**Hand-over after the visit to a regional police bomb squad**

They need a remote-controlled, tracked bomb-disposal robot with a manipulator arm, so that nobody has to walk up to a suspect bag or car. We would build it to order, squad by squad, about 60 a year. It is a premium product: reliability sells it, though price is still compared.

**Getting there**
- Passes a 700 mm doorway. Stands in a van bay 1,250 mm long with the arm folded.
- 80 kg, so that four people can lift it.
- Climbs outdoor stairs of 40 degrees with 180 mm risers. Drives at 0.9 m/s on the flat.
- Two hours of mixed work per charge. The battery is changed without tools.
- Works in rain and mud, and is hosed down at low pressure afterwards.

**Working**
- Holds 5 kg at full reach, at least 1 m ahead of the tracks and to either side. Also reaches a shelf at 1.6 m.
- Grips anything from a wire to a 120 mm canister, and must not drop it if power fails.
- The main camera looks into car windows from at least 850 mm above the ground.
- Nothing may hang outside the arm to snag on a car door.
- A stop control on the vehicle must halt tracks and arm, but the operator keeps the pictures.

**Fitting their kit**
- Their payload clamps fit a round post of 36 mm and need 90 mm of its height.
- One payload at a time draws 12 V, 1.5 A, and talks over CAN.

**Our side**
We are a machining and sheet-metal shop. Our gear hobber cuts cylindrical teeth only, and the deburring tumbler won't take hull-length sheets. Motors, gearboxes and electronics units can be bought.

## Design

## What the stairs and the 5 kg ask for

A 180 mm riser on a 40° stair puts the step edges 180 / sin 40° = 280 mm apart. The riser is also higher than any wheel axle I can fit low down, so the track must be able to lift its own end.

My piece-by-piece mass estimate is 88.7 kg, above the 80 kg asked. I size the drives for the heavier figure plus payload:

- Slope force: 93.7 × 9.81 × sin 40° = 591 N.
- Payload at the shoulder: 5 × 9.81 × 1.367 m = 67 Nm, with a thin object in the middle of the pads, before the arm's own weight.

## Three choices that fix the layout

| Question | Option | Result |
|---|---|---|
| Climbing | Long fixed tracks | Axle at 120 mm meets a 180 mm riser; the nose cannot lift |
| | Separate flipper tracks outboard | 580 mm over the main tracks + 2 × 70 = 720 mm, over the doorway |
| | **Third wheel inside each belt, swung on a crank** | 610 mm wide, no extra belts |
| Track motors | Both on one axle line | Each reaches 304 mm into the hull, 608 together; a 700 mm robot leaves 490 at most |
| | **One at the front, one at the rear** | Fits a 400 mm hull |
| Arm joints | Linear actuators | Cannot swing the arm from ahead to flat over the rear deck |
| | Worm gears | 0.2° of play moves the grip 4.8 mm |
| | **Hollow strain-wave drives** | Slim, little play, cable through the middle |

## A belt that changes shape but not length

The swinging wheel follows an ellipse whose foci are the two hull axles, so its distances to them always add up to the same length. It stands 568 mm from the flipper shaft when flat and 473 mm when upright. A fixed cam guides a roller carriage in each crank through that 95 mm difference. Springs between carriage and rods tension the belt.

With the flippers flat, 882 mm of belt lies on the stair and always spans three step edges. The hull wheels alone, 628 mm apart, would at times span only two.

As the flipper turns, either hull wheel may lose its wrap. Both therefore have teeth, and a 06B chain inside the hull joins them. At 36 Nm it pulls 36 / 0.0335 = 1,080 N, and at the 90 Nm peak 2,690 N, against a breaking load of 8,900 N.

One cross shaft turns both cranks. Lifting the rear, with the weight centred over the shaft, puts 870 × 314 / 882 = 310 N on the swinging wheels. At 0.568 m that is 176 Nm, against 200 rated; a centre of mass 43 mm nearer the lifted end uses up the rest. Lifting the nose takes more: turret and battery stand 226 and 160 mm ahead of the shaft. The centre of mass is to be worked out, with the arm folded and with it raised; if it lies over 43 mm ahead, weight must move back or the flipper drive must grow. The gear pair, 17 to 41 teeth, then loads the pinion with 200 / 0.05125 / cos 20° = 4.2 kN, so the gearhead needs taper roller bearings. They are rated for 5 kN. The motor could reach 300 Nm and load them with 6.2 kN, so the amplifier's current limit holds it to 230 Nm, or 4.8 kN.

## Torque, joint by joint

| Axis | Needed | Available |
|---|---|---|
| Tracks | 591 N plus rolling drag | 2 × 36 / 0.107 = 673 N lasting; 90 Nm a side at peak |
| Turret, on a 40° slope | 128 × sin 40° = 82 Nm | 130 Nm |
| Shoulder | 67 + about 61 for the arm = 128 Nm | 130 Nm; motor 1.2 × 160 × 0.7 = 134 |
| Elbow | 49 × 0.781 = 38 Nm + about 20 | 70 Nm |
| Wrist pitch | 49 × 0.247 = 12 Nm + the hand | 16 Nm |
| Wrist roll | 5 kg up to 80 mm off axis | 4 Nm |

A 1 Nm brake would hold the shoulder with a margin of only 1.25 (160 / 128). The shoulder gets a longer 1.6 Nm brake, which gives 2.0. Its hub sits between two cheeks, with a second bearing opposite the gear.

The upper tube, 55 × 2.5, sees 128,000 / 5,180 = 25 MPa. The forearm lies 64 mm to one side of it, so the elbow can fold 150° either way.

With the arm out sideways, payload and arm tip the robot with about 90 Nm over the belt's outer edge. The rest of the robot, taken as only 74 kg, resists with 74 × 9.81 × 0.29 = 210 Nm.

## A grip that survives a power cut

One worm between two wheel sectors swings both fingers. Its lead angle of 4.9° is below the friction angle of about 6° (friction 0.1), so it locks by calculation, but grease or vibration can use up that 1°. The grip motor therefore has a power-off brake of 0.02 Nm. Through the gearhead it holds 0.02 × 410 = 8.2 Nm at the worm, which 16 Nm on the wheels would turn with 16 / 17 = 0.94 Nm if there were no friction at all. Parallel links keep the pads square and open them to 2 × 88 × sin 50° = 135 mm.

Grip force is lowest on thin objects: 8 Nm / 0.088 m = 91 N a pad. Holding 5 kg then needs friction of 49 / 182 = 0.27, which dry rubber exceeds; wet or muddy pads are to be tested, and ribbed if they slip.

If the object cannot move, one wheel takes all 16 Nm. Tooth force is 16 / 0.01275 = 1,255 N, and bending 1,255 / (14 × 1.5 × 0.31) = 193 MPa, or 241 MPa at the drive's 20 Nm peak. That calls for aluminium bronze and throated teeth 14 mm wide. Our hobber would cut straight teeth that touch the worm at a point, so the gaps are milled.

The roll motor has a power-off brake too. Without it an off-centre load could turn the gripper after a stop, and that could set off a suspect device. Its 0.05 Nm hold 0.05 × 246 = 12 Nm, against 4 Nm from the load. Each brake makes its motor 20 mm longer, so the hand box is 211 mm long; its rear end swings past the side of the forearm.

## Materials and making, at 60 a year

| Pieces | Material | Process and what it asks |
|---|---|---|
| Side plates, turret body and cheeks, arm housings, hand box, palm | 6061-T6 | Milled; pockets with cutter radii |
| Belly, hood | 5052, 2.5 mm | Laser and brake; the belly is too long to tumble, so its edges are broken by hand while flat |
| Deck, door, tail, shelf | 5052 | Laser, flat |
| Arm tubes, mast | 6061-T6 | Stock tube, sawn; clamped or bonded |
| Axles, cross shaft, worm | 42CrMo4 | Turned; keyseats milled |
| Flipper gear, pinion | 16MnCr5 | Hobbed, case-hardened |
| Cams | 450 HB wear steel | Milled; the roller runs on the rim |
| Worm wheels | CuAl10 bronze | Milled, throated |
| Road wheels, carriages, skids | Acetal | Turned or milled |
| Turret dome | ABS | Moulded with 1° draft; one shape serves both sides, so one mould makes 120 a year |
| Turret lid, antenna cover | PA12 | Printed |

Belts, chains, gearmotors, strain-wave gears, frameless motors, brakes, bearings, seals, battery, amplifiers, computer, radios and cameras are bought.

## Power and cables

The pack holds 36 × 27 = 972 Wh. The stop button opens a contactor that feeds tracks, flippers and arm. Computer, radios, hull cameras and mast head are fed ahead of it.

One bus of power, CAN and video passes a slip ring above the turret's drive, then runs from joint board to joint board through the hollow gears and tubes. A second slip ring serves the rolling gripper.

On the bus's switched power the gripper camera would go dark at a stop, so it has its own feed from ahead of the contactor. It draws 3 / 36 = 0.08 A. CAN and video take four of the slip ring's six signal ways, and the feed takes a fifth; the return is shared. Feed and video cross the joint boards as plain copper. With two wires of 1.4 mm and five of 0.8 mm, the arm's bundle stays within 3.5 mm.

## Building and servicing

1. Side plates go on the belly, then chain guides, the undriven axles, the track motors with their axles, the flipper motor, the cams and the flipper shaft.
2. Chains, struts, wheels and cranks follow, and the belts are laid on.
3. Shelf, electronics, tail, door frame and hood close the ends.
4. The rear deck goes on with its rails. The turret is built on its own 6 mm deck and lowered in. Arm, hand and mast follow.

The rear deck lifts off with its rails and mast while the arm stays on. The battery slides out through the front door after two toggle latches and two thumb screws.

## Against the brief

| Target | Verdict |
|---|---|
| 80 kg | **Missed** on estimate: 88.7 kg; to be weighed. 8.7 kg must come off; where from is to be worked out |
| 700 mm doorway | Met: 610 mm over the cranks |
| 1,250 mm bay | Met: 1,122 mm over the cleats; the arm folds back within that length, its elbow 407 mm behind the flipper shaft and the cleats 688 mm |
| 40° stairs | Drive force met by calculation while drag stays under 82 N, which is to be measured; above it the 32:1 gearheads need a higher ratio; flipper torque waits for the centre of mass; grip on the step edges and balance to be tested, arm folded |
| 0.9 m/s | Met: 1.5 rev/s × 0.672 m = 1.0 m/s |
| 5 kg, 1 m ahead and to the sides | Reach met: 1.12 m ahead and 1.02 m to the sides, on level ground. With the hand's two brakes and the camera's sleeve, the shoulder has only 1.6% in hand (130 / 128) on an estimated arm, so holding 5 kg isn't shown yet; the arm is to be weighed, and above 63 Nm of its own it must be lightened or get a stronger shoulder motor |
| 1.6 m shelf | Height met by calculation, with the nose up. On flat tracks a level hand ends at 470 + 586 + 534 = 1,590 mm. Swung forward and down, the flippers tilt the hull by 20°: the shoulder, 540 mm ahead of the rear axle and 350 mm above it, rises to 120 + 540 × sin 20° + 350 × cos 20° = 634 mm, and the level hand to 1,754 mm. Flipper torque waits for the centre of mass; balance and depth of reach over the shelf are to be tested |
| Wire to 120 mm | Met: 0 to 135 mm |
| No drop on power loss | Worm locks by calculation, and the grip motor's brake backs it up; to be tested greased, with wet pads and under vibration |
| Camera at 850 mm | Met: 956 mm |
| Nothing outside the arm | Met: the bus runs inside. About 18 mm of the gripper camera's lead would be bare below the camera; a turned aluminium sleeve, bonded into the camera's rail and cut to the camera's slant, covers it to within 0.3 mm |
| Stop, pictures stay | Met: the button cuts tracks and arm, and every camera, the gripper's too, is fed from ahead of the contactor |
| Two hours | To be tested; 972 Wh allows a mean draw of 486 W |
| Battery without tools | Met: latches and thumb screws open by hand, and the plug parts as the pack slides |
| 36 mm post, 90 mm high | Met: 103 mm |
| 12 V, 1.5 A, CAN | Met in steady use: 1.5 A + 3.3 A for the mast head, from a 5 A supply; peaks of the head's servos to be tested |
| Rain, mud, hose | To be tested |
| Cost | Not costed |

Weak spots that stay open:

- The slot in each crank cover lets dirt reach the slide; it needs a wiper or bellows, not in the model yet.
- The gripper's worm is open at the sides and must be cleaned and greased by hand; it needs side covers, or the squads must be asked whether they take on that upkeep.
- The chain guides take up about 3.3 mm of slack, 0.2% of a 1,467 mm chain; after that the chain is changed. How often is to be worked out; guides with more swing would make it rarer.

The model that follows does not yet have the 8.7 kg taken off. Release waits for that and for the open points above.

design.py (build123d, millimetres) builds the pieces and their assembly, and ends with product, the parts list, where each made piece names the folder of its shop programs. Its other words: bodies: what moves as one, the first standing still; joins: how the copies of a body hold; joints: a tree, each at 0 in the pose drawn; stops: copies that meet at the end of a range; loops: pins that close a linkage; couples: gears, screws, belts and cables; followers: pushed along until they touch; rolls: how it runs on the floor; springs: their two ends; cables: drawn only; order: each copy with the way it comes from, and how far; show: about six seconds of the product at work; along: threaded on before the wire is fixed; bends: pressed aside as the other moves; yearly: how many are made in a year; spec: the ratings, loads, sizes and flows of such a product; drives: what moves each axis; tools: tool points with their payload. Part 1 of 5:

FILE: design.py
"""Tracked bomb-disposal robot with planetary flippers, a five-axis arm, a gripper and a camera mast."""
import math
from contextlib import contextmanager
from functools import cache, partial
from types import SimpleNamespace as Sizes

from build123d import *


# ---- Hull. x runs to the rear, the origin is on the floor under the flipper shaft.
HULL_X, HULL_Y = 390, 200  # half length, half width
BELLY_Z, CHIN_Z, SEAM_Z, BROW_Z, DECK_Z = 60, 96, 124, 270, 275
CHIN_X, HOOD_X, HOOD_Z = 350, -336, 322
SIDE_T, SKIN_T, DECK_T, TURRET_DECK_T, DOOR_T, BEND_R = 8, 2.5, 4, 6, 4, 2.5
FOAM_T, FOAM_GAP = 3, 2  # the door's gasket, free and squeezed
FRAME_BACK = DOOR_T + FOAM_GAP + SKIN_T
SILL_Z, LINTEL_Z, JAMB_Y, FRAME_SCREWS_Z = 132, 261, 183, (140, 195, 245)
SCREW_Y = HULL_Y - SIDE_T / 2
DECK_SEAM_X, TURRET_DECK_SCREWS_X, DECK_SCREWS_X = -112, range(-322, -126, 65), range(-95, 366, 92)
BELLY_SCREWS_X = range(-240, 241, 120)
CHIN_SCREW_Z, TAIL_SCREWS_Z = 112, (140, 195, 250)
HOOD_SCREWS_S = (18, 46)  # up the slope
LATCH_Y, LATCH_Z, KEEPER_S, KEEPER_HOLES = 163, 215, 13, [(-12, 22), (12, 22)]
LATCH_HOLES = [(x, y) for x in (-13.5, 13.5) for y in (-42, 42)]
HANDLE_Z, HANDLE_SPAN = 160, 170
GRILLE_Z, GRILLE_HOLE, GRILLE_PITCH, SPEAKER_SPAN = 182, 5, 11, 160
CAMERA_Z, CAMERA_HOLES = 241, [(x, y) for x in (-16, 16) for y in (-16, 16)]
BUMP_W, BUMP_S, BUMP_SCREWS = 98, (6, 50), [(-38, 28), (38, 28)]
RAIL_X, RAIL_Y, RAIL_L, RAIL_W, RAIL_H = 138, 110, 500, 40, 40
POST_X, MAST_X, FOOT_SPAN = 49, 199, 48
RAIL_SCREWS_X = (-240, -132, 104, 190)  # along the rail
STOP_AT, SWITCH_AT, DECK_PORTS = (207, -165), (-20, -165), [(x, -165) for x in (42, 105, 272)]
CHARGE_AT = (95, 58)  # on the near side, from the flipper shaft
ANTENNA_X, ANTENNA_Z, ANTENNAS_Y, ANTENNA_SPAN = 406, 260, (-166, 166, 112), 34
SHELF_Z, SHELF_T, SHELF_X, SHELF_Y = 171, 3, (-305, 335), 120
SHELF_POSTS = [(x, y) for x in (-250, -70, 228) for y in (-105, 105)]
BATTERY_X, BATTERY, BATTERY_SCREWS, BATTERY_STUDS = -160, (240, 190, 85), [(-130, -60), (-130, 60)], [(130, -62), (130, 62)]
# Units on the shelf: centres, length, width, height, number of sockets
UNITS = {"Battery socket": ([(-28, 0)], 24, 60, 40, 4), "Fuse holder": ([(25, 85)], 30, 44, 28, 3), "Contactor": ([(25, -78)], 44, 50, 58, 3),
         "Amplifier": ([(x, 0) for x in (122, 162, 202)], 30, 120, 64, 6), "Computer": ([(285, -55)], 84, 100, 40, 10), "Radio": ([(x, 66) for x in (262, 308)], 40, 80, 24, 4)}
POWER_BOARD_AT, POWER_BOARD, POWER_BOARD_HOLES = (52, 4), (84, 64), [(x, y) for x in (-37, 37) for y in (-27, 27)]
POWER_PLUGS = {"pack": (-23, 26), "mast": (0, 26), "payload": (22, 26), "radios": (36, -6), "contactor": (-26, -26), "stop": (-14.5, -26), "arm": (0.5, -26), "computer": (22, -26)}

# ---- Running gear. On each side z runs outward from the hull's face, and y upward from the axles.
AXLE_Z, AXLE_X = 120, 314.2  # 66 chain pitches between the axles, less a little for sag
BELT_PITCH, BELT_TEETH, BELT_W, BELT_T, CLEAT_H, LUG_H = 42, 16, 80, 9, 9, 22
WHEEL_R, WHEEL_T, WHEEL_Z, WHEEL_WEB = 102, 16, 42, 4
BELT_PHASE = 0.25  # of a pitch, from the top of a hull wheel to its next tooth
BELT_Z = WHEEL_Z + WHEEL_T / 2
FLIPPER_A = 21 * BELT_PITCH - AXLE_X  # long half axis of the planetary wheel's ellipse, whose foci are the axles
FLIPPER_B = math.sqrt(FLIPPER_A**2 - AXLE_X**2)
HOUSING_PCD, WHEEL_PCD = 72, 40
RETAINER_PCD = 37  # of the washers that keep the planetary wheel on its bearings
PILOT_H, PILOT_RELIEF = 2, 0.3  # of the axle housings, which bear on their flanges only
CHAIN_Z, CHAIN_TEETH, CHAIN_PITCH = -21.5, 22, 2 * AXLE_X / 66  # 06B-1 to ISO 606, drawn without its sag
CHAIN_R, CHAIN_H = CHAIN_PITCH / 2 / math.sin(math.pi / CHAIN_TEETH), 8.2
GUIDE_R, GUIDE_T, GUIDE_EAR_T, GUIDE_EAR_X, GUIDE_LIFT = 9.5, 20, 6, (230, 274), 4.5  # the chain guide's nose, rail, ear and swing in degrees
GUIDE_CREST_X, GUIDE_CREST_R, GUIDE_SLEEVE_D, GUIDE_FLOAT = 250, 40, 10, 0.5  # its crest, and the sleeve on which its nose turns freely
GUIDE_PIVOT, GUIDE_SCREW = (18, round(-CHAIN_R - CHAIN_H / 2 - GUIDE_R, 1)), (260, 2)
MOTOR_Z, PLATE_T, MOTOR_PCD = -74, 10, 65
DRIVE_POSTS = [(30, 47), (-30, 47), (-30, -47), (30, -47)]
GEAR_M, GEAR_TEETH, PINION_TEETH, GEAR_Z, GEAR_T, PINION_T = 2.5, 41, 17, -61.5, 22, 30
PINION_X = GEAR_M * (GEAR_TEETH + PINION_TEETH) / 2
FLIPPER_POSTS = [(122, 0), (42, 48), (-66, 0), (42, -48)]
ENCODER_SCREWS = [(0, -26), (0, 26)]
PLAY, GLUE_GAP = 0.05, 0.3  # off the shaft in a running or slip fit; on the diameter of a bonded stock tube
SHAFT_D, ROD_D, ROD_Y = 30, 16, 14
CAM_Z, CAM_T, ROLLER_X, ROLLER_D = 61, 10, 147, 22
CAM_SCREWS = [(x, y) for x in (-38, 38) for y in (-20, 20)]
CAM_BOX_SCREWS = [(x, y) for x in (-59, 59) for y in (-46, 63)]
SKID_SCREWS_X = (-30, 30)
CRANK_Z, CRANK_T, CRANK_W, CRANK_X, CRANK_POCKET = 77, 28, 64, (-28, 285), (22, 252)
ROD_Z = 12.5  # above the crank's open face
CRANK_SCREWS = [(x, s * y) for x, y in ((-22, 25), *[(x, 29.5) for x in range(40, 216, 35)], (270, 27.5)) for s in (-1, 1)]
CARRIAGE_X, YOKE_X, YOKE_T, ROD_X, ROD_FLOAT = (127, 195), 235, 8, (172, 497), (-5, 7.7)
ROLLER_BLOCK, ROLLER_BOSS, ROLLER_SEAT = (24, 40), 18, -2.2
BLOCK_L = 36
STRUT_X, STRUT_Z, STRUT_Y, STRUT_TRAVEL, STRUT_SCREWS = 168, 18, (24, 58), 15, [(-11.5, 41), (11.5, 41)]
ROAD_R, FOOT_TOP = 42, -30
ROAD_Y = ROAD_R - WHEEL_R

# ---- Arm. Along each link x runs forward, y to the near side and z up.
TURRET_X, BASE_X, BASE_Y, BASE_H, BASE_SEAT = -226, (-110, 114), 130, 40, 21
DRAIN_D, DRAIN_Z, DRAIN_L = 6, 24.5, 59  # from the base's rear face to the floor of the gear's well
BASE_SCREWS = [(x, y) for x in (-101, 0, 105) for y in (-121, 0, 121) if x or y]
DOME_R, ARCH_R, DOME_T, DOME_Z, SLOT_Y, SLOT_Z = 110, 65, 2.5, 317, 32, 388
DOME_FILLET = 1.5  # in the dome's inside corners
DRAFT = 1  # of the dome's walls along the shoulder axis
SHOULDER_Z, CHEEK_R, CHEEK_Y = 470, 60, 77
DOME_SCREWS = [(x, z) for x in (-42, 42) for z in (30, -20, -130)]  # from the shoulder axis
CHEEK_SCREWS, CHEEK_DOWELS, LID_SCREWS = [(-27, 64), (27, 64)], [(-50, 45), (50, 45)], [(-50, 0), (50, 0)]
UPPER_L, UPPER_DROP, UPPER_D, FORE_L, FORE_RISE, FORE_Y, FORE_D, TUBE_T = 586, 8, 55, 534, 15, 64, 50, 2.5
FORE_PITCH, HAND_PITCH, JOINT_X = 21.3, -19, 240
ELBOW_D, WRIST_D, CAP_T = 93, 72, 3
SHOULDER_FACE, ELBOW_FACE, WRIST_FACE = 4, 62, 30  # y of each gear's output flange
# Tube sockets: tube, offset from the joint's axis, height along that axis, shoulder, floor, mouth, side of the clamp
HUB_SOCKET = Sizes(tube=UPPER_D, d=61, y=0, z=0, pad=66, floor=68, end=125, ear=1, screws=(88, 101, 114))
ELBOW_SOCKET = Sizes(tube=UPPER_D, d=61, y=UPPER_DROP, z=-25, pad=60, floor=62, end=120, ear=0)
FORE_SOCKET = Sizes(tube=FORE_D, d=58, y=-FORE_RISE, z=FORE_Y - ELBOW_FACE, pad=54, floor=55, end=93, ear=-1, screws=(74, 86))
WRIST_SOCKET = Sizes(tube=FORE_D, d=58, y=0, z=-10, pad=37, floor=38, end=70, ear=0)
EAR_H, EAR_W, EAR_SCREW, SLIT_W, SLIT_SAW = 15, 18, 8, 2, 63
PORT_ANGLE, PORT_Z = 50, 19
# Flat strain-wave gears with their frameless motors and the length of their brakes; z = 0 is the gear's rear face
BIG = Sizes(n=32, d=112, l=43, pcd=100, m=5, screw=40, out=80, flange=14, out_pcd=62, out_m=6, out_screw=20, ratio=160, grams=(950, 620, 130), stator=(68, 38, 22), inset=3, brake=7)
LIFTER = Sizes(**{**vars(BIG), "brake": 14})  # the shoulder's
MID = Sizes(n=25, d=85, l=37, pcd=75, m=4, screw=35, out=60, flange=12, out_pcd=46, out_m=5, out_screw=16, ratio=160, grams=(520, 280, 70), stator=(68, 38, 22), inset=3, brake=7)
SMALL = Sizes(n=17, d=62, l=24, pcd=54, m=3, screw=20, out=42, flange=9, out_pcd=32, out_m=4, out_screw=12, ratio=100, grams=(220, 100, 30), stator=(46, 29, 9), inset=1, brake=7)
WEB_T, BRAKE_PCD, BOARD_GAP, BOARD_T, BOARD_D, LEAD_R, GUARD_D = 8, 42, 5, 1.6, 54, 20.5, 10
SLIP_GAP, SLIP_T = 8, 6
BRAKE_FLATS, BRAKE_FLATS_L, RING_GAP, RING_T = 13.5, 3.5, 1.3, 3  # the flats that turn a brake's disc; the angle ring over the brake

# ---- Hand
BOX_X, BOX_Y, BOX_Z, BOX_WALL = (-156, 55), 31, 24, 4
BOX_SCREWS = [(x, z) for x in (-152, 43) for z in (-18, 18)]
NOSE_SCREWS = [(z, y) for z in (-18, 18) for y in (-22, 22)]
ROLL_PLATE_X, ROLL_SCREWS, GRIP_SCREWS = (-72, -64), [(0, -13), (0, 13)], [(0, -8.5), (0, 8.5)]
PALM_X, PALM_Y, PALM_Z, PALM_SLOT, PALM_WALL = (62, 110), 32, 14.5, 17, 4
PALM_SCREWS = [(z, y) for z in (-11.5, 11.5) for y in (-17, 17)]
WORM_M, WORM_D, WORM_TEETH, WORM_X, WORM_HUB = 1.5, 17.5, 17, (67, 94), 6
WORM_JOURNAL, WORM_ROOM, WORM_TONGUE = 6, 22, 7  # the worm's journal, the palm's bore round the worm, and the block's tongue in that bore
SECTOR_D, SECTOR_FACE, SECTOR_HUB, FINGER_SHAFT_D, WHEEL_PIN_D = 30.5, 14, 24, 12, 4  # the worm wheels, their shafts and pins
WORM_WASHER_T, WORM_FLOAT = 1, 0.1  # the washer that takes the worm's thrust toward the motor, and the worm's end play
THRUST_D, THRUST_T, DRIVE_SQUARE, WORM_BORE_END, WORM_BACKLASH = 14, 5, 7, 84, 0.08
PIVOT_A, PIVOT_B, LINK_SWING = (83, 22), (103, 8), 50
LINK_L, LINK_T, LINK_Z, FINGER_L, PAD_T, PAD_L = 88, 5, 15, 128, 3, 100
CAN_D, CAN_X, PAD_SQUEEZE = 110, 208, 0.4
LINK_ANGLE = math.degrees(math.asin((CAN_D / 2 - PAD_SQUEEZE) / LINK_L))
SIGHT_X, SIGHT_Z, SIGHT_PITCH, SIGHT_HOLES = -29, 77, 16, [(-22, -18), (-4, -18)]
SIGHT_RAIL, SIGHT_RAIL_H, SIGHT_RAIL_SCREWS, SIGHT_SCREWS_X, SIGHT_LEAD_X = (-98, 38), 8, (-88, 28), (-58, -32), -17

# ---- Mast
MAST_D, MAST_TOP, POST_H, FOOT_T = 35, 799, 103, 12
HEAD_Z, HEAD_PAN, HEAD, HEAD_WALL, TILT_Z = 884, -60, (95, 65, 122), 6, 72
POD, POD_Y, COVER_T, POD_SCREWS = (98, 50, 60), 34.5, 2, (-18, 22)
SERVO_PCD, SERVO_OUT_PCD, TILT_SHAFT_D = 37, 19, 12
SOCKET_Z, KNOB_Z, KNOB_ANGLES = 843, 17, (190, 320)

ALU, SHEET, ALLOY, C45, STAINLESS = "aluminium 6061-T6", "aluminium 5052-H32", "alloy steel 42CrMo4", "steel C45", "stainless steel 304"
GEAR_STEEL, POM, LAMINATE = "case-hardening steel 16MnCr5", "acetal (POM)", "phenolic laminate"
YELLOW, BLACK, GREY, WHITE = "#e9b417 paint", "#1c1e20 paint", "#2e3032 paint", "#d6d6d4 paint"
DARK, BRIGHT = "#292b2d paint", "aluminium"
PITCH = {2: 0.4, 2.5: 0.45, 3: 0.5, 4: 0.7, 5: 0.8, 6: 1, 8: 1.25, 10: 1.5}
CLEAR = {2.5: 2.9, 3: 3.4, 4: 4.5, 5: 5.5, 6: 6.6, 8: 9, 10: 11}
HEAD_D = {2.5: 4.5, 3: 5.5, 4: 7, 5: 8.5, 6: 10, 8: 13, 10: 16}
CLINCH = {3: (4.2, 6.3, 1.5), 4: (5.4, 7.9, 2)}  # hole, body and height of self-clinching nuts
LEAD_IN, CABLE_HOLE = 0.5, 12
CUT, HERE, FLIP = Mode.SUBTRACT, Location(), Rot(180, 0, 0)
TO_X, TO_Y, FROM_Y = Rot(0, 90, 0), Rot(-90, 0, 0), Rot(90, 0, 0)  # turn z onto +x, +y and -y


# ======== Features that many pieces share

def circle(pcd, count, start=0):
    """Points of a bolt circle."""
    return [polar(pcd / 2, start + 360 * k / count) for k in range(count)]


def polar(r, angle):
    return r * math.cos(math.radians(angle)), r * math.sin(math.radians(angle))


def spots(points, z=0, on=HERE, under=False):
    """Places for holes and screws on a face, each with its z out of the metal."""
    return [on * Pos(x, y, z) * (FLIP if under else HERE) for x, y in points]


def rod(d, z0, z1, at=((0, 0),), on=HERE, mode=Mode.ADD):
    add([Solid.make_cylinder(d / 2, abs(z1 - z0)).moved(on * Pos(x, y, min(z0, z1))) for x, y in at], mode=mode)


def slab(x0, x1, y0, y1, z0, z1, r=0, on=HERE, mode=Mode.ADD):
    """A rectangle with corners of radius r, extruded."""
    with BuildSketch(Plane(on * Pos((x0 + x1) / 2, (y0 + y1) / 2, z0)), mode=Mode.PRIVATE) as outline:
        RectangleRounded(x1 - x0, y1 - y0, r) if r else Rectangle(x1 - x0, y1 - y0)
    extrude(outline.sketch, z1 - z0, mode=mode)


def prism(points, z0, z1, r=0, on=HERE, mode=Mode.ADD):
    """A polygon with corners of radius r, extruded."""
    with BuildSketch(Plane(on * Pos(0, 0, z0)), mode=Mode.PRIVATE) as outline:
        Polygon(*points, align=None)
        if r:
            fillet(outline.vertices(), r)
    extrude(outline.sketch, z1 - z0, dir=Plane(on).z_dir, mode=mode)


def spun(points):
    """The solid that a section (r, z) sweeps about z."""
    return Solid.revolve(Face(Wire.make_polygon([(r, 0, z) for r, z in points])), 360, Axis.Z)


def turned(outside, inside=None, edge=LEAD_IN, on=HERE):
    """A stepped round body: z, diameter, z, diameter ... z, outside and inside. Its edges get lead-in chamfers."""
    def steps(row):
        return [(row[k + 1] / 2, z) for k in range(0, len(row) - 2, 2) for z in (row[k], row[k + 2])]
    ring = steps(outside) + steps(inside or (outside[0], 0, outside[-1]))[::-1]
    section = []
    for a, b, c in zip(ring[-1:] + ring, ring, ring[1:] + ring[:1]):
        u, v = Vector(*a) - Vector(*b), Vector(*c) - Vector(*b)
        if edge and b[0] and u.cross(v).Z < 0 and min(u.length, v.length) > 2.1 * edge:
            section += [tuple(Vector(*b) + w.normalized() * edge)[:2] for w in (u, v)]
        else:
            section.append(b)
    add(spun(section).moved(on))


def seat(d, mouth, floor, at=((0, 0),), on=HERE):
    """A bore with a lead-in at its mouth."""
    inward = math.copysign(LEAD_IN, floor - mouth)
    tool = spun([(0, mouth), (d / 2 + LEAD_IN, mouth), (d / 2, mouth + inward), (d / 2, floor), (0, floor)])
    add([tool.moved(on * Pos(x, y)) for x, y in at], mode=CUT)


def holes(section, places):
    tool = spun([(0, 0), *section, (0, section[-1][1])])
    add([tool.moved(p) for p in places], mode=CUT)


def drilled(d, places, depth):
    holes([(d / 2, 0), (d / 2, -depth)], places)


def tapped(m, places, depth):
    """Blind threads, drilled two pitches deeper. Through threads are drilled at their major diameter."""
    core = (m - PITCH[m]) / 2
    holes([(m / 2, 0), (m / 2, -depth), (core, -depth), (core, -depth - 2 * PITCH[m])], places)


def clearance(m, places, depth):
    drilled(CLEAR[m], places, depth)


def countersunk(m, places, depth):
    """For ISO 10642 heads."""
    holes([(1.12 * m, 0), (CLEAR[m] / 2, CLEAR[m] / 2 - 1.12 * m), (CLEAR[m] / 2, -depth)], places)


def counterbored(m, places, depth, sink):
    """For ISO 4762 heads."""
    r = (HEAD_D[m] + 1) / 2
    holes([(r, 0), (r, -sink), (CLEAR[m] / 2, -sink), (CLEAR[m] / 2, -depth)], places)


def wrapped(circles):
    """The outline round circles (x, y, r), which are listed anticlockwise."""
    lines = []
    for (x0, y0, r0), (x1, y1, r1) in zip(circles, circles[1:] + circles[:1]):
        a = math.degrees(math.atan2(y1 - y0, x1 - x0) - math.acos((r0 - r1) / math.hypot(x1 - x0, y1 - y0)))
        lines.append(Edge.make_line(Vector(x0, y0) + polar(r0, a), Vector(x1, y1) + polar(r1, a)))
    arcs = [Edge.make_tangent_arc(a @ 1, a % 1, b @ 0) for a, b in zip(lines, lines[1:] + lines[:1])]
    return Face(Wire(lines + arcs))


def inset(points, t):
    """An open line of points, moved by t to its left."""
    ps = [Vector(*p) for p in points]
    ns = [Vector(0, 0, 1).cross(b - a).normalized() for a, b in zip(ps, ps[1:])]
    return [tuple(p + (a + b) * (t / (1 + a.dot(b))))[:2] for p, a, b in zip(ps, ns[:1] + ns, ns + ns[-1:])]


def folded(points, t, r):
    """The section of a bent sheet: points are its outside, and it bends to the left."""
    within = inset(points, t)
    with BuildSketch(mode=Mode.PRIVATE) as section:
        with BuildLine():
            FilletPolyline(*points, radius=r + t)
            FilletPolyline(*within, radius=r)
            Line(points[0], within[0])
            Line(points[-1], within[-1])
        make_face()
    return section.sketch


def gear_outline(m, teeth, backlash):
    """Involute teeth of 20 degrees, one of them on +x."""
    pitch, angle = m * teeth / 2, math.radians(20)
    base, tip, root = pitch * math.cos(angle), pitch + m, pitch - 1.25 * m
    def half(r):
        a = math.acos(base / max(r, base))
        return math.degrees((math.pi * m - 2 * backlash) / 4 / pitch + math.tan(angle) - angle - math.tan(a) + a)
    knee = root + 0.3 * m
    start = max(base, knee)
    radii = [start + (tip - start) * f for f in (0, 0.15, 0.4, 0.7, 1)]
    heel, edges = half(start) + math.degrees(0.2 * m / root), []
    for k in range(teeth):
        mid, after = 360 * k / teeth, 360 * (k + 1) / teeth
        up, down = ([polar(r, mid + s * half(r)) for r in radii] for s in (-1, 1))
        for s, flank in ((-1, up), (1, down)):
            foot = [polar(root, mid + s * heel), polar(knee, mid + s * half(start))] + [flank[0]] * (start > knee)
            edges += [*Wire.make_polygon(foot, close=False).edges(), Edge.make_spline([Vector(p) for p in flank])]
        edges += [Edge.make_three_point_arc(up[-1], polar(tip, mid), down[-1]), Edge.make_three_point_arc(polar(root, mid + heel), polar(root, (mid + after) / 2), polar(root, after - heel))]
    return Face(Wire(edges))


def keyseat(width, length, depth, place):
    """A closed seat for a DIN 6885 A key, along the place's x."""
    with BuildSketch(Plane(place), mode=Mode.PRIVATE) as outline:
        SlotOverall(length, width)
    extrude(outline.sketch, -depth, mode=CUT)


# ======== The list of pieces

PIECES, MAKERS = {}, {}


def made(name, material, finish, **more):
    def enter(make):
        PIECES[name] = {"folder": make.__name__.removeprefix("make_"), "material": material, "finish": finish, **more}
        MAKERS[name] = cache(make)
        return MAKERS[name]
    return enter


def bought(name, what, finish=None, grams=None, **more):
    def enter(make):
        PIECES[name] = {k: v for k, v in {"bought": what, "finish": finish, "grams": grams, **more}.items() if v}
        MAKERS[name] = make if isinstance(make, partial) else cache(make)
        return MAKERS[name]
    return enter


def point(frame, x=0, y=0, z=0):
    return [round(v, 3) for v in (frame * Pos(x, y, z)).position]


def way(frame, x=0, y=0, z=1):
    return [round(v, 6) for v in ((frame * Pos(x, y, z)).position - frame.position).normalized()]


def threads(m, places, depth, male=False, pitch=None):
    return [{"male": male, "d": m, "pitch": pitch or PITCH[m], "from": point(p), "to": point(p, z=-depth)} for p in places]


# ======== Hull

BELLY_LINE = [(-HULL_X, SEAM_Z), (-HULL_X, CHIN_Z), (-CHIN_X, BELLY_Z), (CHIN_X, BELLY_Z), (HULL_X, CHIN_Z), (HULL_X, SEAM_Z)]
HOOD_LINE = [(HOOD_X, DECK_Z - TURRET_DECK_T + BEND_R), (HOOD_X, HOOD_Z), (-HULL_X, BROW_Z)]
HOOD_ANGLE = math.degrees(math.atan2(HOOD_Z - BROW_Z, HOOD_X + HULL_X))
NEAR = Pos(0, -HULL_Y, AXLE_Z) * FROM_Y
FAR = Rot(0, 0, 180) * NEAR
FRONT = Rot(0, 0, -90) * Pos(0, -HULL_X, 0) * FROM_Y  # x across, y up, z out of the door
TAIL = Rot(0, 0, 180) * FRONT
SLOPE = FRONT * Pos(0, BROW_Z, 0) * Rot(HOOD_ANGLE - 90, 0, 0)  # y up the hood
DECK, SHELF = Pos(0, 0, DECK_Z), Pos(0, 0, SHELF_Z)


def skin_screws(sides=(-SCREW_Y, SCREW_Y)):
    """Where the screws of belly, tail, hood, door frame and decks stand, over the edges of the side plates."""
    return Sizes(belly=spots([(x, y) for x in BELLY_SCREWS_X for y in sides], BELLY_Z, under=True),
                 chin=spots([(-y, CHIN_SCREW_Z) for y in sides], on=FRONT), heel=spots([(y, CHIN_SCREW_Z) for y in sides], on=TAIL),
                 tail=spots([(y, z) for y in sides for z in TAIL_SCREWS_Z], on=TAIL), hood=spots([(-y, s) for y in sides for s in HOOD_SCREWS_S], on=SLOPE),
                 frame=spots([(-y, z) for y in sides for z in FRAME_SCREWS_Z], SKIN_T - FRAME_BACK, FRONT),
                 turret=spots([(x, y) for x in TURRET_DECK_SCREWS_X for y in sides], on=DECK), deck=spots([(x, y) for x in DECK_SCREWS_X for y in sides], on=DECK))


def sunk(places, depth):
    """The same places, further down the holes."""
    return [p * Pos(0, 0, -depth) for p in places]


def about(centre, points):
    return [(centre[0] + x, centre[1] + y) for x, y in points]


def side_plate(end, posts):
    """end: the sign of x at the track motor."""
    top, step, front = DECK_Z - DECK_T, DECK_Z - TURRET_DECK_T, FRAME_BACK - HULL_X
    rear, peak, brow, *bottom = inset([(HOOD_X, step), *HOOD_LINE[1:], *BELLY_LINE[1:-1], (HULL_X, top)], SKIN_T)
    notch = [(front, brow[1] + (front - brow[0]) * math.tan(math.radians(HOOD_ANGLE))), (front, SEAM_Z - 6), (brow[0], SEAM_Z - 6)]  # for the door's frame
    corners = [(x, z - AXLE_Z) for x, z in [(DECK_SEAM_X + 4, top), (DECK_SEAM_X + 1, step), rear, peak, *notch, *bottom]]
    axles, screws = [(-AXLE_X, 0), (AXLE_X, 0)], skin_screws((-SCREW_Y,))
    with BuildSketch(Plane.XY, mode=Mode.PRIVATE) as outline:
        Polygon(*corners, align=None)
        fillet(outline.vertices().sort_by_distance(corners[-1])[1:], BEND_R)
    extrude(outline.sketch, SIDE_T, dir=(0, 0, -1))
    seat(58, 0, -PILOT_H - PILOT_RELIEF, axles)  # pilots of the axle housings
    drilled(42, spots(axles), SIDE_T)
    seat(36, 0, -SIDE_T)  # the flipper bush is the cam box's pilot
    drilled(5, spots([p for a in axles for p in about(a, circle(HOUSING_PCD, 6))] + [p for x in (-STRUT_X, STRUT_X) for p in about((x, 0), STRUT_SCREWS)]), SIDE_T)
    drilled(6, spots(CAM_BOX_SCREWS + [(end * x, y) for x, y in (GUIDE_PIVOT, GUIDE_SCREW)]), SIDE_T)
    countersunk(6, spots(posts), SIDE_T)
    left, right = (GUIDE_EAR_X[0] - 8 if s == end else 268 for s in (-1, 1))  # the chain guide's ear bears on the full plate
    pockets = [(x, x + 178, 73, 136) for x in range(-368, 300, 186)] + [(-left, -78, -43, 33), (133, right, -43, 33), (-272, -190, 39, 67), (-146, -70, 39, 67), (190, 272, 39, 67)]
    for pocket in pockets:  # they lighten the plate
        slab(*pocket, -SIDE_T, -SKIN_T, 9, mode=CUT)
    edges = sunk(screws.belly + screws.chin + screws.heel + screws.tail + screws.hood, SKIN_T) + sunk(screws.deck, DECK_T)
    tapped(4, [NEAR.inverse() * p for p in edges], 10.5)
    tapped(4, [NEAR.inverse() * p for p in sunk(screws.turret, TURRET_DECK_T)], 8)
    tapped(3, [NEAR.inverse() * p for p in sunk(screws.frame, SKIN_T)], 8.5)


@made("Near side plate", ALU, YELLOW)
def make_near_side_plate():
    with BuildPart() as plate:
        side_plate(1, about((AXLE_X, 0), DRIVE_POSTS) + FLIPPER_POSTS)
        drilled(16.5, spots([CHARGE_AT]), SIDE_T)
    return plate.part


@made("Far side plate", ALU, YELLOW)
def make_far_side_plate():
    with BuildPart() as plate:
        side_plate(-1, about((-AXLE_X, 0), DRIVE_POSTS))
        mirror(about=Plane.YZ, mode=Mode.REPLACE)
    return plate.part


@made("Belly", SHEET, BLACK)
def make_belly():
    screws = skin_screws()
    with BuildPart() as belly:
        extrude(Plane.XZ * folded(BELLY_LINE, SKIN_T, BEND_R), HULL_Y, both=True)
        clearance(4, screws.belly + screws.chin + screws.heel, SKIN_T)
        clearance(5, spots(SHELF_POSTS, BELLY_Z, under=True), SKIN_T)
    return belly.part


KEEPER_SCREWS = about((-LATCH_Y, 0), KEEPER_HOLES) + about((LATCH_Y, 0), KEEPER_HOLES)


@made("Hood", SHEET, YELLOW)
def make_hood():
    with BuildPart() as hood:
        extrude(Plane.XZ * folded(HOOD_LINE, SKIN_T, BEND_R), HULL_Y, both=True)
        clearance(4, skin_screws().hood, SKIN_T)
        clearance(3, spots(BUMP_SCREWS, on=SLOPE), SKIN_T)
        drilled(8, spots([(0, sum(BUMP_S) / 2)], on=SLOPE), SKIN_T)  # lead of the satellite antenna
        drilled(CLINCH[3][0], spots(KEEPER_SCREWS, on=SLOPE), SKIN_T)
    return hood.part


@made("Hood bump", "PA12", YELLOW)
def make_hood_bump():
    """Radome of the satellite antenna: an upright front and a level top."""
    def wedge(wall):
        c, s = math.cos(math.radians(HOOD_ANGLE)), math.sin(math.radians(HOOD_ANGLE))
        s0, s1 = BUMP_S[0] + wall / c, BUMP_S[1] - wall / s
        return [(s0, 0), (s1, 0), (s0 + (s1 - s0) * s * s, (s1 - s0) * s * c)]
    across = Location(Plane.YZ)
    with BuildPart() as bump:
        prism(wedge(0), -BUMP_W / 2, BUMP_W / 2, on=across)
        prism(wedge(2), -30, 30, on=across, mode=CUT)
        drilled(2.4, spots(BUMP_SCREWS, under=True), 9)
    return bump.part


def camera_port(t, screw_hole):
    drilled(31, spots([(0, CAMERA_Z)]), t)
    drilled(screw_hole, spots(about((0, CAMERA_Z), CAMERA_HOLES)), t)


HANDLE_HOLES = [(-HANDLE_SPAN / 2, HANDLE_Z), (HANDLE_SPAN / 2, HANDLE_Z)]
SPEAKER_HOLES = [(-SPEAKER_SPAN / 2, 0), (SPEAKER_SPAN / 2, 0)]
ANTENNA_HOLES = [(-ANTENNA_SPAN / 2, 0), (ANTENNA_SPAN / 2, 0)]


DOOR_Z = (SEAM_Z + 2.3, BROW_Z - 2.6)


@made("Door", SHEET, YELLOW)
def make_door():
    with BuildPart() as door:
        slab(-HULL_Y, HULL_Y, *DOOR_Z, -DOOR_T, 0, 2)
        camera_port(DOOR_T, 3)
        drilled(GRILLE_HOLE, spots([(i * GRILLE_PITCH, GRILLE_Z + k * GRILLE_PITCH) for i in range(-6, 7) for k in (-1, 0, 1)]), DOOR_T)
        countersunk(3, spots(about((0, GRILLE_Z + 6), SPEAKER_HOLES)), DOOR_T)
        clearance(5, spots(HANDLE_HOLES), DOOR_T)
        drilled(3, spots([p for y in (-LATCH_Y, LATCH_Y) for p in about((y, LATCH_Z), LATCH_HOLES)]), DOOR_T)
    return door.part


@made("Door frame", SHEET, BLACK)
def make_door_frame():
    """The seat of the door's gasket"""
    with BuildPart() as frame:
        slab(-HULL_Y, HULL_Y, SEAM_Z - 3, BROW_Z + 2, -SKIN_T, 0, 1)
        slab(-JAMB_Y, JAMB_Y, SILL_Z, LINTEL_Z, -SKIN_T, 0, 2, mode=CUT)
        clearance(3, spots([(y, z) for y in (-SCREW_Y, SCREW_Y) for z in FRAME_SCREWS_Z]), SKIN_T)
    return frame.part


@made("Door gasket", "foam", "black rubber")
def make_door_gasket():
    """Soft closed-cell EPDM, squeezed by a third"""
    with BuildPart() as gasket:
        slab(-JAMB_Y - 8, JAMB_Y + 8, *DOOR_Z, -FOAM_T, 0, 4)
        slab(-JAMB_Y, JAMB_Y, SILL_Z, LINTEL_Z, -FOAM_T, 0, 2, mode=CUT)
    return gasket.part


@made("Door lip", SHEET, BRIGHT)
def make_door_lip():
    """Hooks behind the frame's sill"""
    with BuildPart() as lip:
        slab(-100, 100, SILL_Z - 5, HANDLE_Z + 7, -SKIN_T, 0, 4)
        clearance(5, spots(HANDLE_HOLES), SKIN_T)
    return lip.part


@made("Tail plate", SHEET, YELLOW)
def make_tail_plate():
    with BuildPart() as tail:
        slab(-HULL_Y, HULL_Y, SEAM_Z + 0.4, DECK_Z - DECK_T, -SKIN_T, 0, 2)
        camera_port(SKIN_T, CLINCH[3][0])
        clearance(4, [TAIL.inverse() * p for p in skin_screws().tail], SKIN_T)
        clearance(4, spots([p for y in ANTENNAS_Y for p in about((y, ANTENNA_Z - 6), ANTENNA_HOLES)]), SKIN_T)
        drilled(CABLE_HOLE, spots([(y, ANTENNA_Z - 6) for y in ANTENNAS_Y]), SKIN_T)
    return tail.part


@made("Antenna bracket", ALU, DARK)
def make_antenna_bracket():
    with BuildPart() as bracket:
        slab(-22, 22, -18, 18, 0, 30, 3)
        slab(-11, 11, -14, 6, 0, 26, 5.5, mode=CUT)
        tapped(4, spots(about((0, -6), ANTENNA_HOLES), under=True), 10.5)
        drilled(10, [Pos(0, 18, ANTENNA_X - HULL_X) * TO_Y], 12)  # M10 x 1 socket of the antenna
    return bracket.part


def rail_screws(y):
    return [(RAIL_X + x, y) for x in RAIL_SCREWS_X]


@made("Turret deck", ALU, YELLOW)
def make_turret_deck():
    """Carries the arm's overturning moment out to the side plates."""
    with BuildPart() as deck:
        slab(HOOD_X, DECK_SEAM_X, -HULL_Y, HULL_Y, -TURRET_DECK_T, 0, 2)
        clearance(4, [DECK.inverse() * p for p in skin_screws().turret], TURRET_DECK_T)
        clearance(6, spots(about((TURRET_X, 0), BASE_SCREWS)), TURRET_DECK_T)
        slab(TURRET_X - 86, TURRET_X + 86, -90, 90, -TURRET_DECK_T, 0, 20, mode=CUT)  # the base closes this opening
    return deck.part


@made("Deck", SHEET, YELLOW)
def make_deck():
    """Lifts off the electronics with its rails and mast, while the arm stays on."""
    with BuildPart() as deck:
        slab(DECK_SEAM_X + 0.4, HULL_X, -HULL_Y, HULL_Y, -DECK_T, 0, 2)
        clearance(4, [DECK.inverse() * p for p in skin_screws().deck], DECK_T)
        clearance(5, spots(rail_screws(-RAIL_Y) + rail_screws(RAIL_Y)), DECK_T)
        drilled(CABLE_HOLE, spots([(MAST_X, RAIL_Y)]), DECK_T)
        drilled(16.5, spots(DECK_PORTS + [STOP_AT, SWITCH_AT]), DECK_T)
    return deck.part


FOOT_HOLES = [(-FOOT_SPAN / 2, 0), (FOOT_SPAN / 2, 0)]


@made("Rail", ALU, BRIGHT)
def make_rail():
    """Payload rail, hollow from below, with a station for a mast at two places."""
    stations, y = [(x - RAIL_X, 0) for x in (POST_X, MAST_X)], RAIL_W / 2
    with BuildPart() as rail:
        slab(-RAIL_L / 2, RAIL_L / 2, -y, y, 0, RAIL_H, 4)
        for x0, x1, top in ((-233, -139, SKIN_T), (-125, -56, 8), (-53, 25, SKIN_T), (28, 97, 8), (111, 183, SKIN_T), (197, 247, SKIN_T)):
            slab(x0, x1, SKIN_T - y, y - SKIN_T, 0, RAIL_H - top, 5.5, mode=CUT)
        tapped(5, spots([(x, 0) for x in RAIL_SCREWS_X], under=True), 13.5)
        drilled(5, spots([p for s in stations for p in about(s, FOOT_HOLES)], RAIL_H), 8)
        drilled(12, spots(stations[1:], RAIL_H), 8)
        for turn in (FROM_Y, TO_Y):
            face = Pos(0, 0, 22) * turn * Pos(0, 0, y)
            keyseat(7, 76, 3, face * Pos(-186, 0))
            drilled(8, spots([(210, 0)], on=face), 3)
            drilled(12, spots([(232, 0)], on=face), 3)
    return rail.part


def unit_holes(name):
    """The two screws of a unit on the shelf"""
    return [(0, s * (UNITS[name][2] / 2 + 5)) for s in (-1, 1)]


@made("Shelf", SHEET, BRIGHT)
def make_shelf():
    """Carries the battery and the electronics above the motors"""
    with BuildPart() as shelf:
        slab(*SHELF_X, -SHELF_Y, SHELF_Y, -SHELF_T, 0, 8)
        for x0, x1 in ((-272, -168), (-152, -50)):
            slab(x0, x1, -84, 84, -SHELF_T, 0, 12, mode=CUT)
        for y in (-93, 93):
            slab(70, 212, y - 17, y + 17, -SHELF_T, 0, 10, mode=CUT)
        clearance(5, spots(SHELF_POSTS), SHELF_T)
        drilled(CLINCH[4][0], spots(about((BATTERY_X, 0), BATTERY_SCREWS)), SHELF_T)
        drilled(3, spots(about((BATTERY_X, 0), BATTERY_STUDS)), SHELF_T)
        drilled(3, spots([p for name, unit in UNITS.items() for at in unit[0] for p in about(at, unit_holes(name))] + about(POWER_BOARD_AT, POWER_BOARD_HOLES)), SHELF_T)
    return shelf.part


def post(d, length, m):
    turned((0, d, length))
    tapped(m, spots([(0, 0)], length) + spots([(0, 0)], under=True), 2 * m + 2)


@made("Shelf post", ALU, BRIGHT)
def make_shelf_post():
    with BuildPart() as part:
        post(14, SHELF_Z - SHELF_T - BELLY_Z - SKIN_T, 5)
    return part.part


@made("Power board", "FR4", "green plastic")
def make_power_board():
    """Converts the pack's 36 V for computer, radios, cameras and head, and drives the contactor"""
    with BuildPart() as board:
        slab(-POWER_BOARD[0] / 2, POWER_BOARD[0] / 2, -POWER_BOARD[1] / 2, POWER_BOARD[1] / 2, 0, BOARD_T, 3)
        drilled(3.2, spots(POWER_BOARD_HOLES, BOARD_T), BOARD_T)
    return board.part


# ======== Track drive

@made("Axle housing", ALU, DARK)
def make_axle_housing():
    with BuildPart() as housing:
        turned((-PILOT_H, 58 - PLAY, 0, 88, 8, 58, 34), (-PILOT_H, 47, 26, 42, 33, 32, 34))  # two 6005 bearings and a seal
        clearance(5, spots(circle(HOUSING_PCD, 6), 8), 8)
    return housing.part


@made("Bearing spacer", ALU, BRIGHT)
def make_bearing_spacer():
    with BuildPart() as ring:
        turned((0, 46.8, 4), (0, 41, 4), 0.3)
    return ring.part


AXLE_KEY = Pos(10, 0, -18) * TO_X


@made("Axle", ALLOY, "steel")
def make_axle():
    with BuildPart() as axle:
        turned((-32, 20 - PLAY, -2, 25.01, 26, 30, 35, 52, WHEEL_Z, 20 - 2 * PLAY, WHEEL_Z + WHEEL_T, 12, WHEEL_Z + WHEEL_T + 6), (-32, 10, 34, 0, WHEEL_Z + WHEEL_T + 6))
        drilled(5, spots(circle(WHEEL_PCD, 6), WHEEL_Z), 7)
        keyseat(5.97, 22, 3.5, AXLE_KEY)  # P9
    return axle.part


SPROCKET_SCREW = Pos(0, 16, -12.5) * TO_Y


@made("Sprocket", C45, "blackened steel")
def make_sprocket():
    """Its long hub also couples the axle to the gearmotor"""
    with BuildPart() as sprocket:
        turned((GEAR_Z - 1, 32, CHAIN_Z - 2.6, 71, CHAIN_Z + 2.6, 32, -2), (GEAR_Z - 1, 20, -2))
        with BuildSketch(Plane.XY.offset(CHAIN_Z)):
            with PolarLocations(CHAIN_R, CHAIN_TEETH, 90):
                Circle(3.25)
                Polygon(polar(3.25, -115), (4, -5.45), (4, 5.45), polar(3.25, 115), align=None)
        extrude(amount=3, both=True, mode=CUT)
        slab(0, 12.8, -3, 3, GEAR_Z - 1, -2, mode=CUT)
        drilled(6, [SPROCKET_SCREW], 7)
    return sprocket.part


@made("Chain guide", LAMINATE, "brown plastic")
def make_chain_guide():
    """Carries the chain's lower run clear of the motor posts; swung up about its nose, it takes up the slack"""
    (x, y), (x0, x1), (post_x, post_y) = GUIDE_PIVOT, GUIDE_EAR_X, FLIPPER_POSTS[3]
    top, bottom, arm = y + GUIDE_R, y - GUIDE_R, Vector(GUIDE_SCREW) - Vector(GUIDE_PIVOT)
    drop, face = GUIDE_CREST_R - math.sqrt(GUIDE_CREST_R**2 - (x1 - GUIDE_CREST_X) ** 2), Plane.XY.offset(-SIDE_T)
    with BuildPart() as guide:
        with BuildSketch(face):
            with BuildLine():
                Polyline((x1, top - drop), (x1, bottom), (x, bottom))
                ThreePointArc((x, bottom), (x - GUIDE_R, y), (x, top))
                Line((x, top), (GUIDE_CREST_X, top))
                RadiusArc((GUIDE_CREST_X, top), (x1, top - drop), GUIDE_CREST_R)
            make_face()
        extrude(amount=GUIDE_T, dir=(0, 0, -1))
        with BuildSketch(face) as ear:
            crown = GUIDE_SCREW[1] + 12
            Polygon((x0 - 10, top), (x0 - 10, bottom), (x1, bottom), (x1, crown), (x0, crown), (x0, top), align=None)
            fillet([v for v in ear.vertices() if v.X > x0 - 1 and v.Y > bottom + 1], 8.5)
        extrude(amount=GUIDE_EAR_T, dir=(0, 0, -1))
        with BuildSketch(face):
            with Locations((post_x, post_y - GUIDE_R)):  # a notch over the flipper motor's lowest post
                SlotCenterToCenter(2 * GUIDE_R, 15, rotation=90)
            angle = math.degrees(math.atan2(arm.Y, arm.X))
            SlotArc(Pos(x, y) * Edge.make_circle(arm.length, start_angle=angle - GUIDE_LIFT, end_angle=angle), CLEAR[6])
        extrude(amount=GUIDE_T, dir=(0, 0, -1), mode=CUT)
        slab(x - GUIDE_R, x + GUIDE_R, bottom, top, -SIDE_T - GUIDE_T, GUIDE_FLOAT - SIDE_T - GUIDE_T, mode=CUT)
        drilled(GUIDE_SLEEVE_D + 0.2, spots([GUIDE_PIVOT], -SIDE_T), GUIDE_T)
        drilled(12, spots([(max(CAM_BOX_SCREWS)[0], y)], -SIDE_T), 2)  # room for the tip of a cam box screw
    return guide.part


@made("Motor post", ALU, BRIGHT)
def make_motor_post():
    with BuildPart() as part:
        post(14, -SIDE_T - MOTOR_Z - PLATE_T, 6)
    return part.part


MOTOR_HOLES = circle(MOTOR_PCD, 4, 45)


def motor_plate(outline, posts, motor):
    extrude(wrapped(outline), PLATE_T, dir=(0, 0, 1))
    seat(50, 0, PLATE_T, [motor])
    countersunk(6, spots(about(motor, MOTOR_HOLES), PLATE_T) + spots(posts, under=True), PLATE_T)


@made("Drive plate", ALU, BRIGHT)
def make_drive_plate():
    with BuildPart() as plate:
        motor_plate([(x, y, 8.5) for x, y in DRIVE_POSTS], DRIVE_POSTS, (0, 0))
    return plate.part


@made("Flipper plate", ALU, BRIGHT)
def make_flipper_plate():
    """Holds the flipper gearmotor and a bush for the cross shaft at their centre distance"""
    with BuildPart() as plate:
        motor_plate([(*FLIPPER_POSTS[0], 12), (PINION_X, 0, 44), (*FLIPPER_POSTS[1], 8.5), (*FLIPPER_POSTS[2], 12), (*FLIPPER_POSTS[3], 8.5), (PINION_X, 0, 44)], FLIPPER_POSTS, (PINION_X, 0))
        seat(34, 0, PLATE_T)
        drilled(3, spots(ENCODER_SCREWS, PLATE_T), PLATE_T)
    return plate.part


def hull_wheel(slot_r, slot_w, slot_angle):
    """A thin toothed disc that runs between the belt's lugs, hollowed on its inner face."""
    with BuildSketch(mode=Mode.PRIVATE) as outline:
        Circle(WHEEL_R)
        with PolarLocations(WHEEL_R, BELT_TEETH, -360 / BELT_TEETH * BELT_PHASE):
            Polygon((-4, -8), (8, -4), (8, 4), (-4, 8), align=None)
        fillet([v for v in outline.vertices() if abs(math.hypot(v.X, v.Y) - WHEEL_R) < 0.01], 3)
        with PolarLocations(0, 4, slot_angle):
            SlotArc(Edge.make_circle(slot_r, start_angle=-21, end_angle=21), slot_w, mode=CUT)
    extrude(outline.sketch, WHEEL_T)
    add(spun([(28, 0), (WHEEL_R - 6, 0), (WHEEL_R - 6, WHEEL_T - WHEEL_WEB), (28, WHEEL_T - WHEEL_WEB)]), mode=CUT)
    seat(20, 0, WHEEL_T)
    counterbored(5, spots(circle(WHEEL_PCD, 6), WHEEL_T), WHEEL_T, 3)


@made("Front wheel", ALU, DARK)
def make_front_wheel():
    with BuildPart() as wheel:
        hull_wheel(75, 16, 35)
        drilled(6, spots(circle(104, 8, 12), WHEEL_T), WHEEL_WEB)
    return wheel.part


@made("Rear wheel", ALU, DARK)
def make_rear_wheel():
    with BuildPart() as wheel:
        hull_wheel(75, 26, 45)
        add(spun([(49, WHEEL_T - 1), (56, WHEEL_T - 1), (56, WHEEL_T), (49, WHEEL_T)]), mode=CUT)
        drilled(6, spots(circle(80, 4, 45), WHEEL_T), WHEEL_WEB)
    return wheel.part


RETAINER_SCREWS = spots(circle(RETAINER_PCD, 3), under=True)


@made("Planet wheel", ALU, DARK)
def make_planet_wheel():
    with BuildPart() as wheel:
        rod(2 * WHEEL_R, 0, WHEEL_T)
        add(spun([(24, 0), (WHEEL_R - 6, 0), (WHEEL_R - 6, WHEEL_T - WHEEL_WEB), (24, WHEEL_T - WHEEL_WEB)]), mode=CUT)
        drilled(36, spots(circle(134, 5), WHEEL_T), WHEEL_T)
        seat(29.98, 0, 14)  # two 6903 bearings
        rod(26, 0, WHEEL_T, mode=CUT)
        tapped(3, RETAINER_SCREWS, 6.5)
    return wheel.part


# ======== Road wheels

@made("Strut bracket", ALU, BRIGHT)
def make_strut_bracket():
    with BuildPart() as bracket:
        slab(-17, 17, *STRUT_Y, 0, 32, 3)
        clearance(5, spots(STRUT_SCREWS, 32), 32)
        drilled(14, [Pos(0, STRUT_Y[1], STRUT_Z) * TO_Y], STRUT_Y[1] - STRUT_Y[0])
    return bracket.part


@made("Strut plunger", ALLOY, "chrome")
def make_strut_plunger():
    """Its shoulder is the bump stop."""
    with BuildPart() as plunger:
        turned((FOOT_TOP - 18, 16.05, STRUT_Y[0] - STRUT_TRAVEL, 12 - PLAY, STRUT_Y[1]))
        tapped(6, spots([(0, 0)], STRUT_Y[1]), 12)
    return plunger.part


@made("Strut foot", ALU, DARK)
def make_strut_foot():
    with BuildPart() as foot:
        slab(-13, 13, ROAD_Y - 10, FOOT_TOP, 0.3, 32, 4)  # its flat back keeps the wheel straight
        rod(12, 32, WHEEL_Z, [(0, ROAD_Y)])
        tapped(8, spots([(0, ROAD_Y)], WHEEL_Z), 23)
        seat(16, FOOT_TOP, FOOT_TOP - 18, on=Pos(0, 0, STRUT_Z) * TO_Y)
    return foot.part


STRUT_SPRING = Sizes(wire=3, outer=24, coils=8, free=66, fitted=STRUT_Y[0] - FOOT_TOP)
TENSION_SPRING = Sizes(wire=3.5, outer=24, coils=5.5, free=50, fitted=YOKE_X - CARRIAGE_X[1])

def coil(spring):
    turned((0, spring.outer, spring.fitted), (0, spring.outer - 2 * spring.wire, spring.fitted), 0)


@made("Strut spring", "spring steel", "steel")
def make_strut_spring():
    with BuildPart() as spring:
        coil(STRUT_SPRING)
    return spring.part


@made("Road wheel", POM, "black plastic")
def make_road_wheel():
    with BuildPart() as wheel:
        turned((0, 2 * ROAD_R, WHEEL_T), (0, 21.91, 14, 18, WHEEL_T))  # a shoulder on one side, and the belt's lugs on the other, keep it on its bearings
        drilled(13, spots(circle(52, 5, 30), WHEEL_T), WHEEL_T)
    return wheel.part


# ======== Flippers

SKID_HOLES = [Pos(x, BELLY_Z - AXLE_Z, BELT_Z) * FROM_Y for x in SKID_SCREWS_X]


@made("Cam box", ALU, DARK)
def make_cam_box():
    """Carries the cross shaft's bush and seal, the cam and the skid."""
    room = [(-48, -50), (48, -50), (48, -35), (68, -35), (68, 52), (48, 52), (48, 72), (-48, 72), (-48, 52), (-68, 52), (-68, -35), (-48, -35)]
    with BuildPart() as box:
        slab(-72, 72, BELLY_Z - AXLE_Z, 76, 0, CAM_Z, 14)
        prism(room, 0, CAM_Z - 7, 7.4, mode=CUT)
        rod(48 - PLAY, 0, CAM_Z + 8)
        rod(36, 0, CAM_Z, mode=CUT)
        seat(40, CAM_Z + 8, CAM_Z)
        drilled(6, spots(CAM_SCREWS, CAM_Z), 8)
        counterbored(6, spots(CAM_BOX_SCREWS, CAM_Z), CAM_Z, CAM_Z - 32)
        drilled(5, SKID_HOLES, 10)
    return box.part


def roller_path(angle):
    """Distance of the cam roller from the cross shaft: it keeps the belt's length constant."""
    c, s = polar(1, angle)
    return FLIPPER_A * FLIPPER_B / math.hypot(FLIPPER_B * c, FLIPPER_A * s) - (FLIPPER_A - ROLLER_X)


CAM_POCKET = [(92, 0, 38), (66, 26, 19), (66, -26, 19)]


@made("Cam", "wear steel 450 HB", "blackened steel")
def make_cam():
    def rim(angle):
        before, at, after = (Vector(polar(roller_path(a), a)) for a in (angle - 0.01, angle, angle + 0.01))
        return at + Vector(0, 0, 1).cross(after - before).normalized() * (ROLLER_D / 2)
    with BuildPart() as cam:
        with BuildSketch():
            with BuildLine():
                Spline(*[rim(a) for a in range(0, 360, 4)], periodic=True)
            make_face()
        extrude(amount=CAM_T)
        for turn in (0, 180):
            extrude(Rot(0, 0, turn) * wrapped(CAM_POCKET), CAM_T - 2.5, dir=(0, 0, 1), mode=CUT)
        seat(48, 0, CAM_T)
        countersunk(6, spots(CAM_SCREWS, CAM_T), CAM_T)
    return cam.part


@made("Skid", POM, "black plastic")
def make_skid():
    """Backs the lower run of the belt between its lugs."""
    top, bottom = BELLY_Z - AXLE_Z, 2 - WHEEL_R
    with BuildPart() as skid:
        with BuildSketch(Plane.XY.offset(WHEEL_Z)) as outline:
            Polygon((-72, top), (-72, bottom), (72, bottom), (72, top), align=None)
            fillet(outline.vertices().group_by(Axis.Y)[0], 30)
        extrude(amount=WHEEL_T)
        counterbored(5, sunk(SKID_HOLES, bottom - top), top - bottom, 24)
    return skid.part


@made("Thrust washer", POM, "black plastic")
def make_thrust_washer():
    with BuildPart() as washer:
        turned((0, 58, 3.3), (0, SHAFT_D + 0.3, 3.3), 0)
    return washer.part


SHAFT_END = HULL_Y + CRANK_Z + CRANK_T
SHAFT_KEYS = [Pos(0, 0, z * (SHAFT_END - 15)) * Rot(0, 0, a) * Pos(SHAFT_D / 2, 0) * TO_X for z in (-1, 1) for a in (90, 270)]


@made("Cross shaft", ALLOY, "steel")
def make_cross_shaft():
    with BuildPart() as shaft:
        turned((-SHAFT_END, SHAFT_D - PLAY, SHAFT_END), (-SHAFT_END, 18, SHAFT_END), 0)
        for place in SHAFT_KEYS:
            keyseat(7.97, 25, 4, place)  # P9
    return shaft.part


@made("Flipper gear", GEAR_STEEL, "steel")
def make_flipper_gear():
    with BuildPart() as gear:
        extrude(gear_outline(GEAR_M, GEAR_TEETH, 0.12), GEAR_T, dir=(0, 0, 1))
        seat(55, GEAR_T, 0)  # for a 30 x 55 keyless bushing
    return gear.part


@made("Flipper pinion", GEAR_STEEL, "steel")
def make_flipper_pinion():
    with BuildPart() as gear:
        extrude(gear_outline(GEAR_M, PINION_TEETH, 0.12), PINION_T, dir=(0, 0, 1))
        seat(20, 0, PINION_T)
        slab(0, 12.8, -3, 3, 0, PINION_T, 0.5, mode=CUT)
    return gear.part


ROD_AXES = [Pos(0, y, ROD_Z) * TO_X for y in (-ROD_Y, ROD_Y)]  # z along the crank
CRANK_SET_SCREW = Pos(CRANK_X[0], 0, CRANK_T / 2) * Rot(0, -90, 0)


def on_rods(x):
    return [axis * Pos(0, 0, x) for axis in ROD_AXES]


@made("Crank", ALU, YELLOW)
def make_crank():
    with BuildPart() as crank:
        slab(*CRANK_X, -CRANK_W / 2, CRANK_W / 2, 0, CRANK_T, 2)
        slab(*CRANK_POCKET, -27, 27, 0, 2 * ROD_Z, 5.5, mode=CUT)
        seat(SHAFT_D, 0, CRANK_T)
        slab(-4, 4, -18.3, 18.3, 0, CRANK_T, mode=CUT)  # two DIN 6885 keyways
        drilled(18, on_rods(CRANK_X[1]), CRANK_X[1] - CRANK_POCKET[1])
        drilled(6, [CRANK_SET_SCREW], 14)
        tapped(2.5, spots(CRANK_SCREWS, under=True), 6.5)
    return crank.part


CARRIAGE_OVER = 1  # travel of the roller beyond the cam's stroke


@made("Crank cover", SHEET, YELLOW)
def make_crank_cover():
    inner, outer = roller_path(90) - CARRIAGE_OVER, ROLLER_X + CARRIAGE_OVER
    with BuildPart() as cover:
        slab(*CRANK_X, -CRANK_W / 2, CRANK_W / 2, -SKIN_T, 0, 2)
        drilled(SHAFT_D + 7.5, spots([(0, 0)]), SKIN_T)
        boss = ROLLER_BOSS / 2
        slab(inner - boss, outer + boss, -boss - 0.5, boss + 0.5, -SKIN_T, 0, 5, mode=CUT)  # its ends stop the roller's block
        clearance(2.5, spots(CRANK_SCREWS), SKIN_T)
    return cover.part


def roller_block(grow, z0, z1, mode=Mode.ADD):
    x, y = ROLLER_BLOCK[0] / 2 + grow, ROLLER_BLOCK[1] / 2 + grow
    slab(ROLLER_X - x, ROLLER_X + x, -y, y, z0, z1, 5.5 + grow, mode=mode)


@made("Carriage", POM, "white plastic")
def make_carriage():
    """Slides in the crank, carries the roller's block and guides the rods' inner ends"""
    with BuildPart() as carriage:
        slab(*CARRIAGE_X, -26.85, 26.85, 0.1, 2 * ROD_Z - 0.1, 3)
        roller_block(PLAY, 0, 2 * ROD_Z, CUT)
        for axis in ROD_AXES:
            seat(ROD_D + 0.1, CARRIAGE_X[1], ROD_X[0] + ROD_FLOAT[0], on=axis)
    return carriage.part


@made("Roller block", ALU, BRIGHT)
def make_roller_block():
    """Takes the M10 x 1 stud of the KR22 roller, and spreads its load in the carriage"""
    with BuildPart() as block:
        roller_block(0, 0.3, 2 * ROD_Z - 0.3)
        rod(ROLLER_BOSS, ROLLER_SEAT, 1, [(ROLLER_X, 0)])
        drilled(10, spots([(ROLLER_X, 0)], 2 * ROD_Z), 3 * ROD_Z)
        drilled(10.03, spots([(ROLLER_X, 0)], ROLLER_SEAT, under=True), 11)
    return block.part


YOKE_PINS = [(YOKE_X + YOKE_T / 2, y) for y in (-ROD_Y, ROD_Y)]


@made("Yoke", ALU, BRIGHT)
def make_yoke():
    """The tension springs push the rods by it"""
    with BuildPart() as yoke:
        slab(-11.5, 11.5, -25, 25, YOKE_X, YOKE_X + YOKE_T, 6, on=Pos(0, 0, ROD_Z) * TO_X)
        drilled(ROD_D, on_rods(YOKE_X + YOKE_T), YOKE_T)
        drilled(2.97, spots(YOKE_PINS, 2 * ROD_Z), 2 * ROD_Z)
    return yoke.part


@made("Slide rod", ALLOY, "chrome")
def make_slide_rod():
    length = ROD_X[1] - ROD_X[0]
    with BuildPart() as tube:
        turned((0, ROD_D - PLAY, length), (0, 11, length - 24, 12, length), 0)
        drilled(3, [Pos(ROD_D / 2, 0, YOKE_PINS[0][0] - ROD_X[0]) * TO_X], ROD_D)
    return tube.part


ROD_END_L = FLIPPER_A - BLOCK_L / 2 - ROD_X[1]


@made("Rod end", ALLOY, "chrome")
def make_rod_end():
    with BuildPart() as end:
        turned((-22, 12.04, 0, 20, 12, 18, ROD_END_L, 10, ROD_END_L + BLOCK_L + 18))  # M10 at its tip
    return end.part


@made("Wheel block", ALU, DARK)
def make_wheel_block():
    with BuildPart() as block:
        slab(-BLOCK_L / 2, BLOCK_L / 2, -26, 26, -SKIN_T, CRANK_T, 3)
        tapped(10, spots([(0, 0)], -SKIN_T, under=True), 23)
        drilled(10.2, on_rods(BLOCK_L / 2), BLOCK_L)
    return block.part


@made("Wheel sleeve", C45, "steel")
def make_wheel_sleeve():
    with BuildPart() as sleeve:
        turned((WHEEL_Z + 0.2, 17.01, WHEEL_Z + 14, 21, CRANK_Z - SKIN_T), (WHEEL_Z + 0.2, 10.2, CRANK_Z - SKIN_T))
    return sleeve.part


@made("Tension spring", "spring steel", "steel")
def make_tension_spring():
    with BuildPart() as spring:
        coil(TENSION_SPRING)
    return spring.part
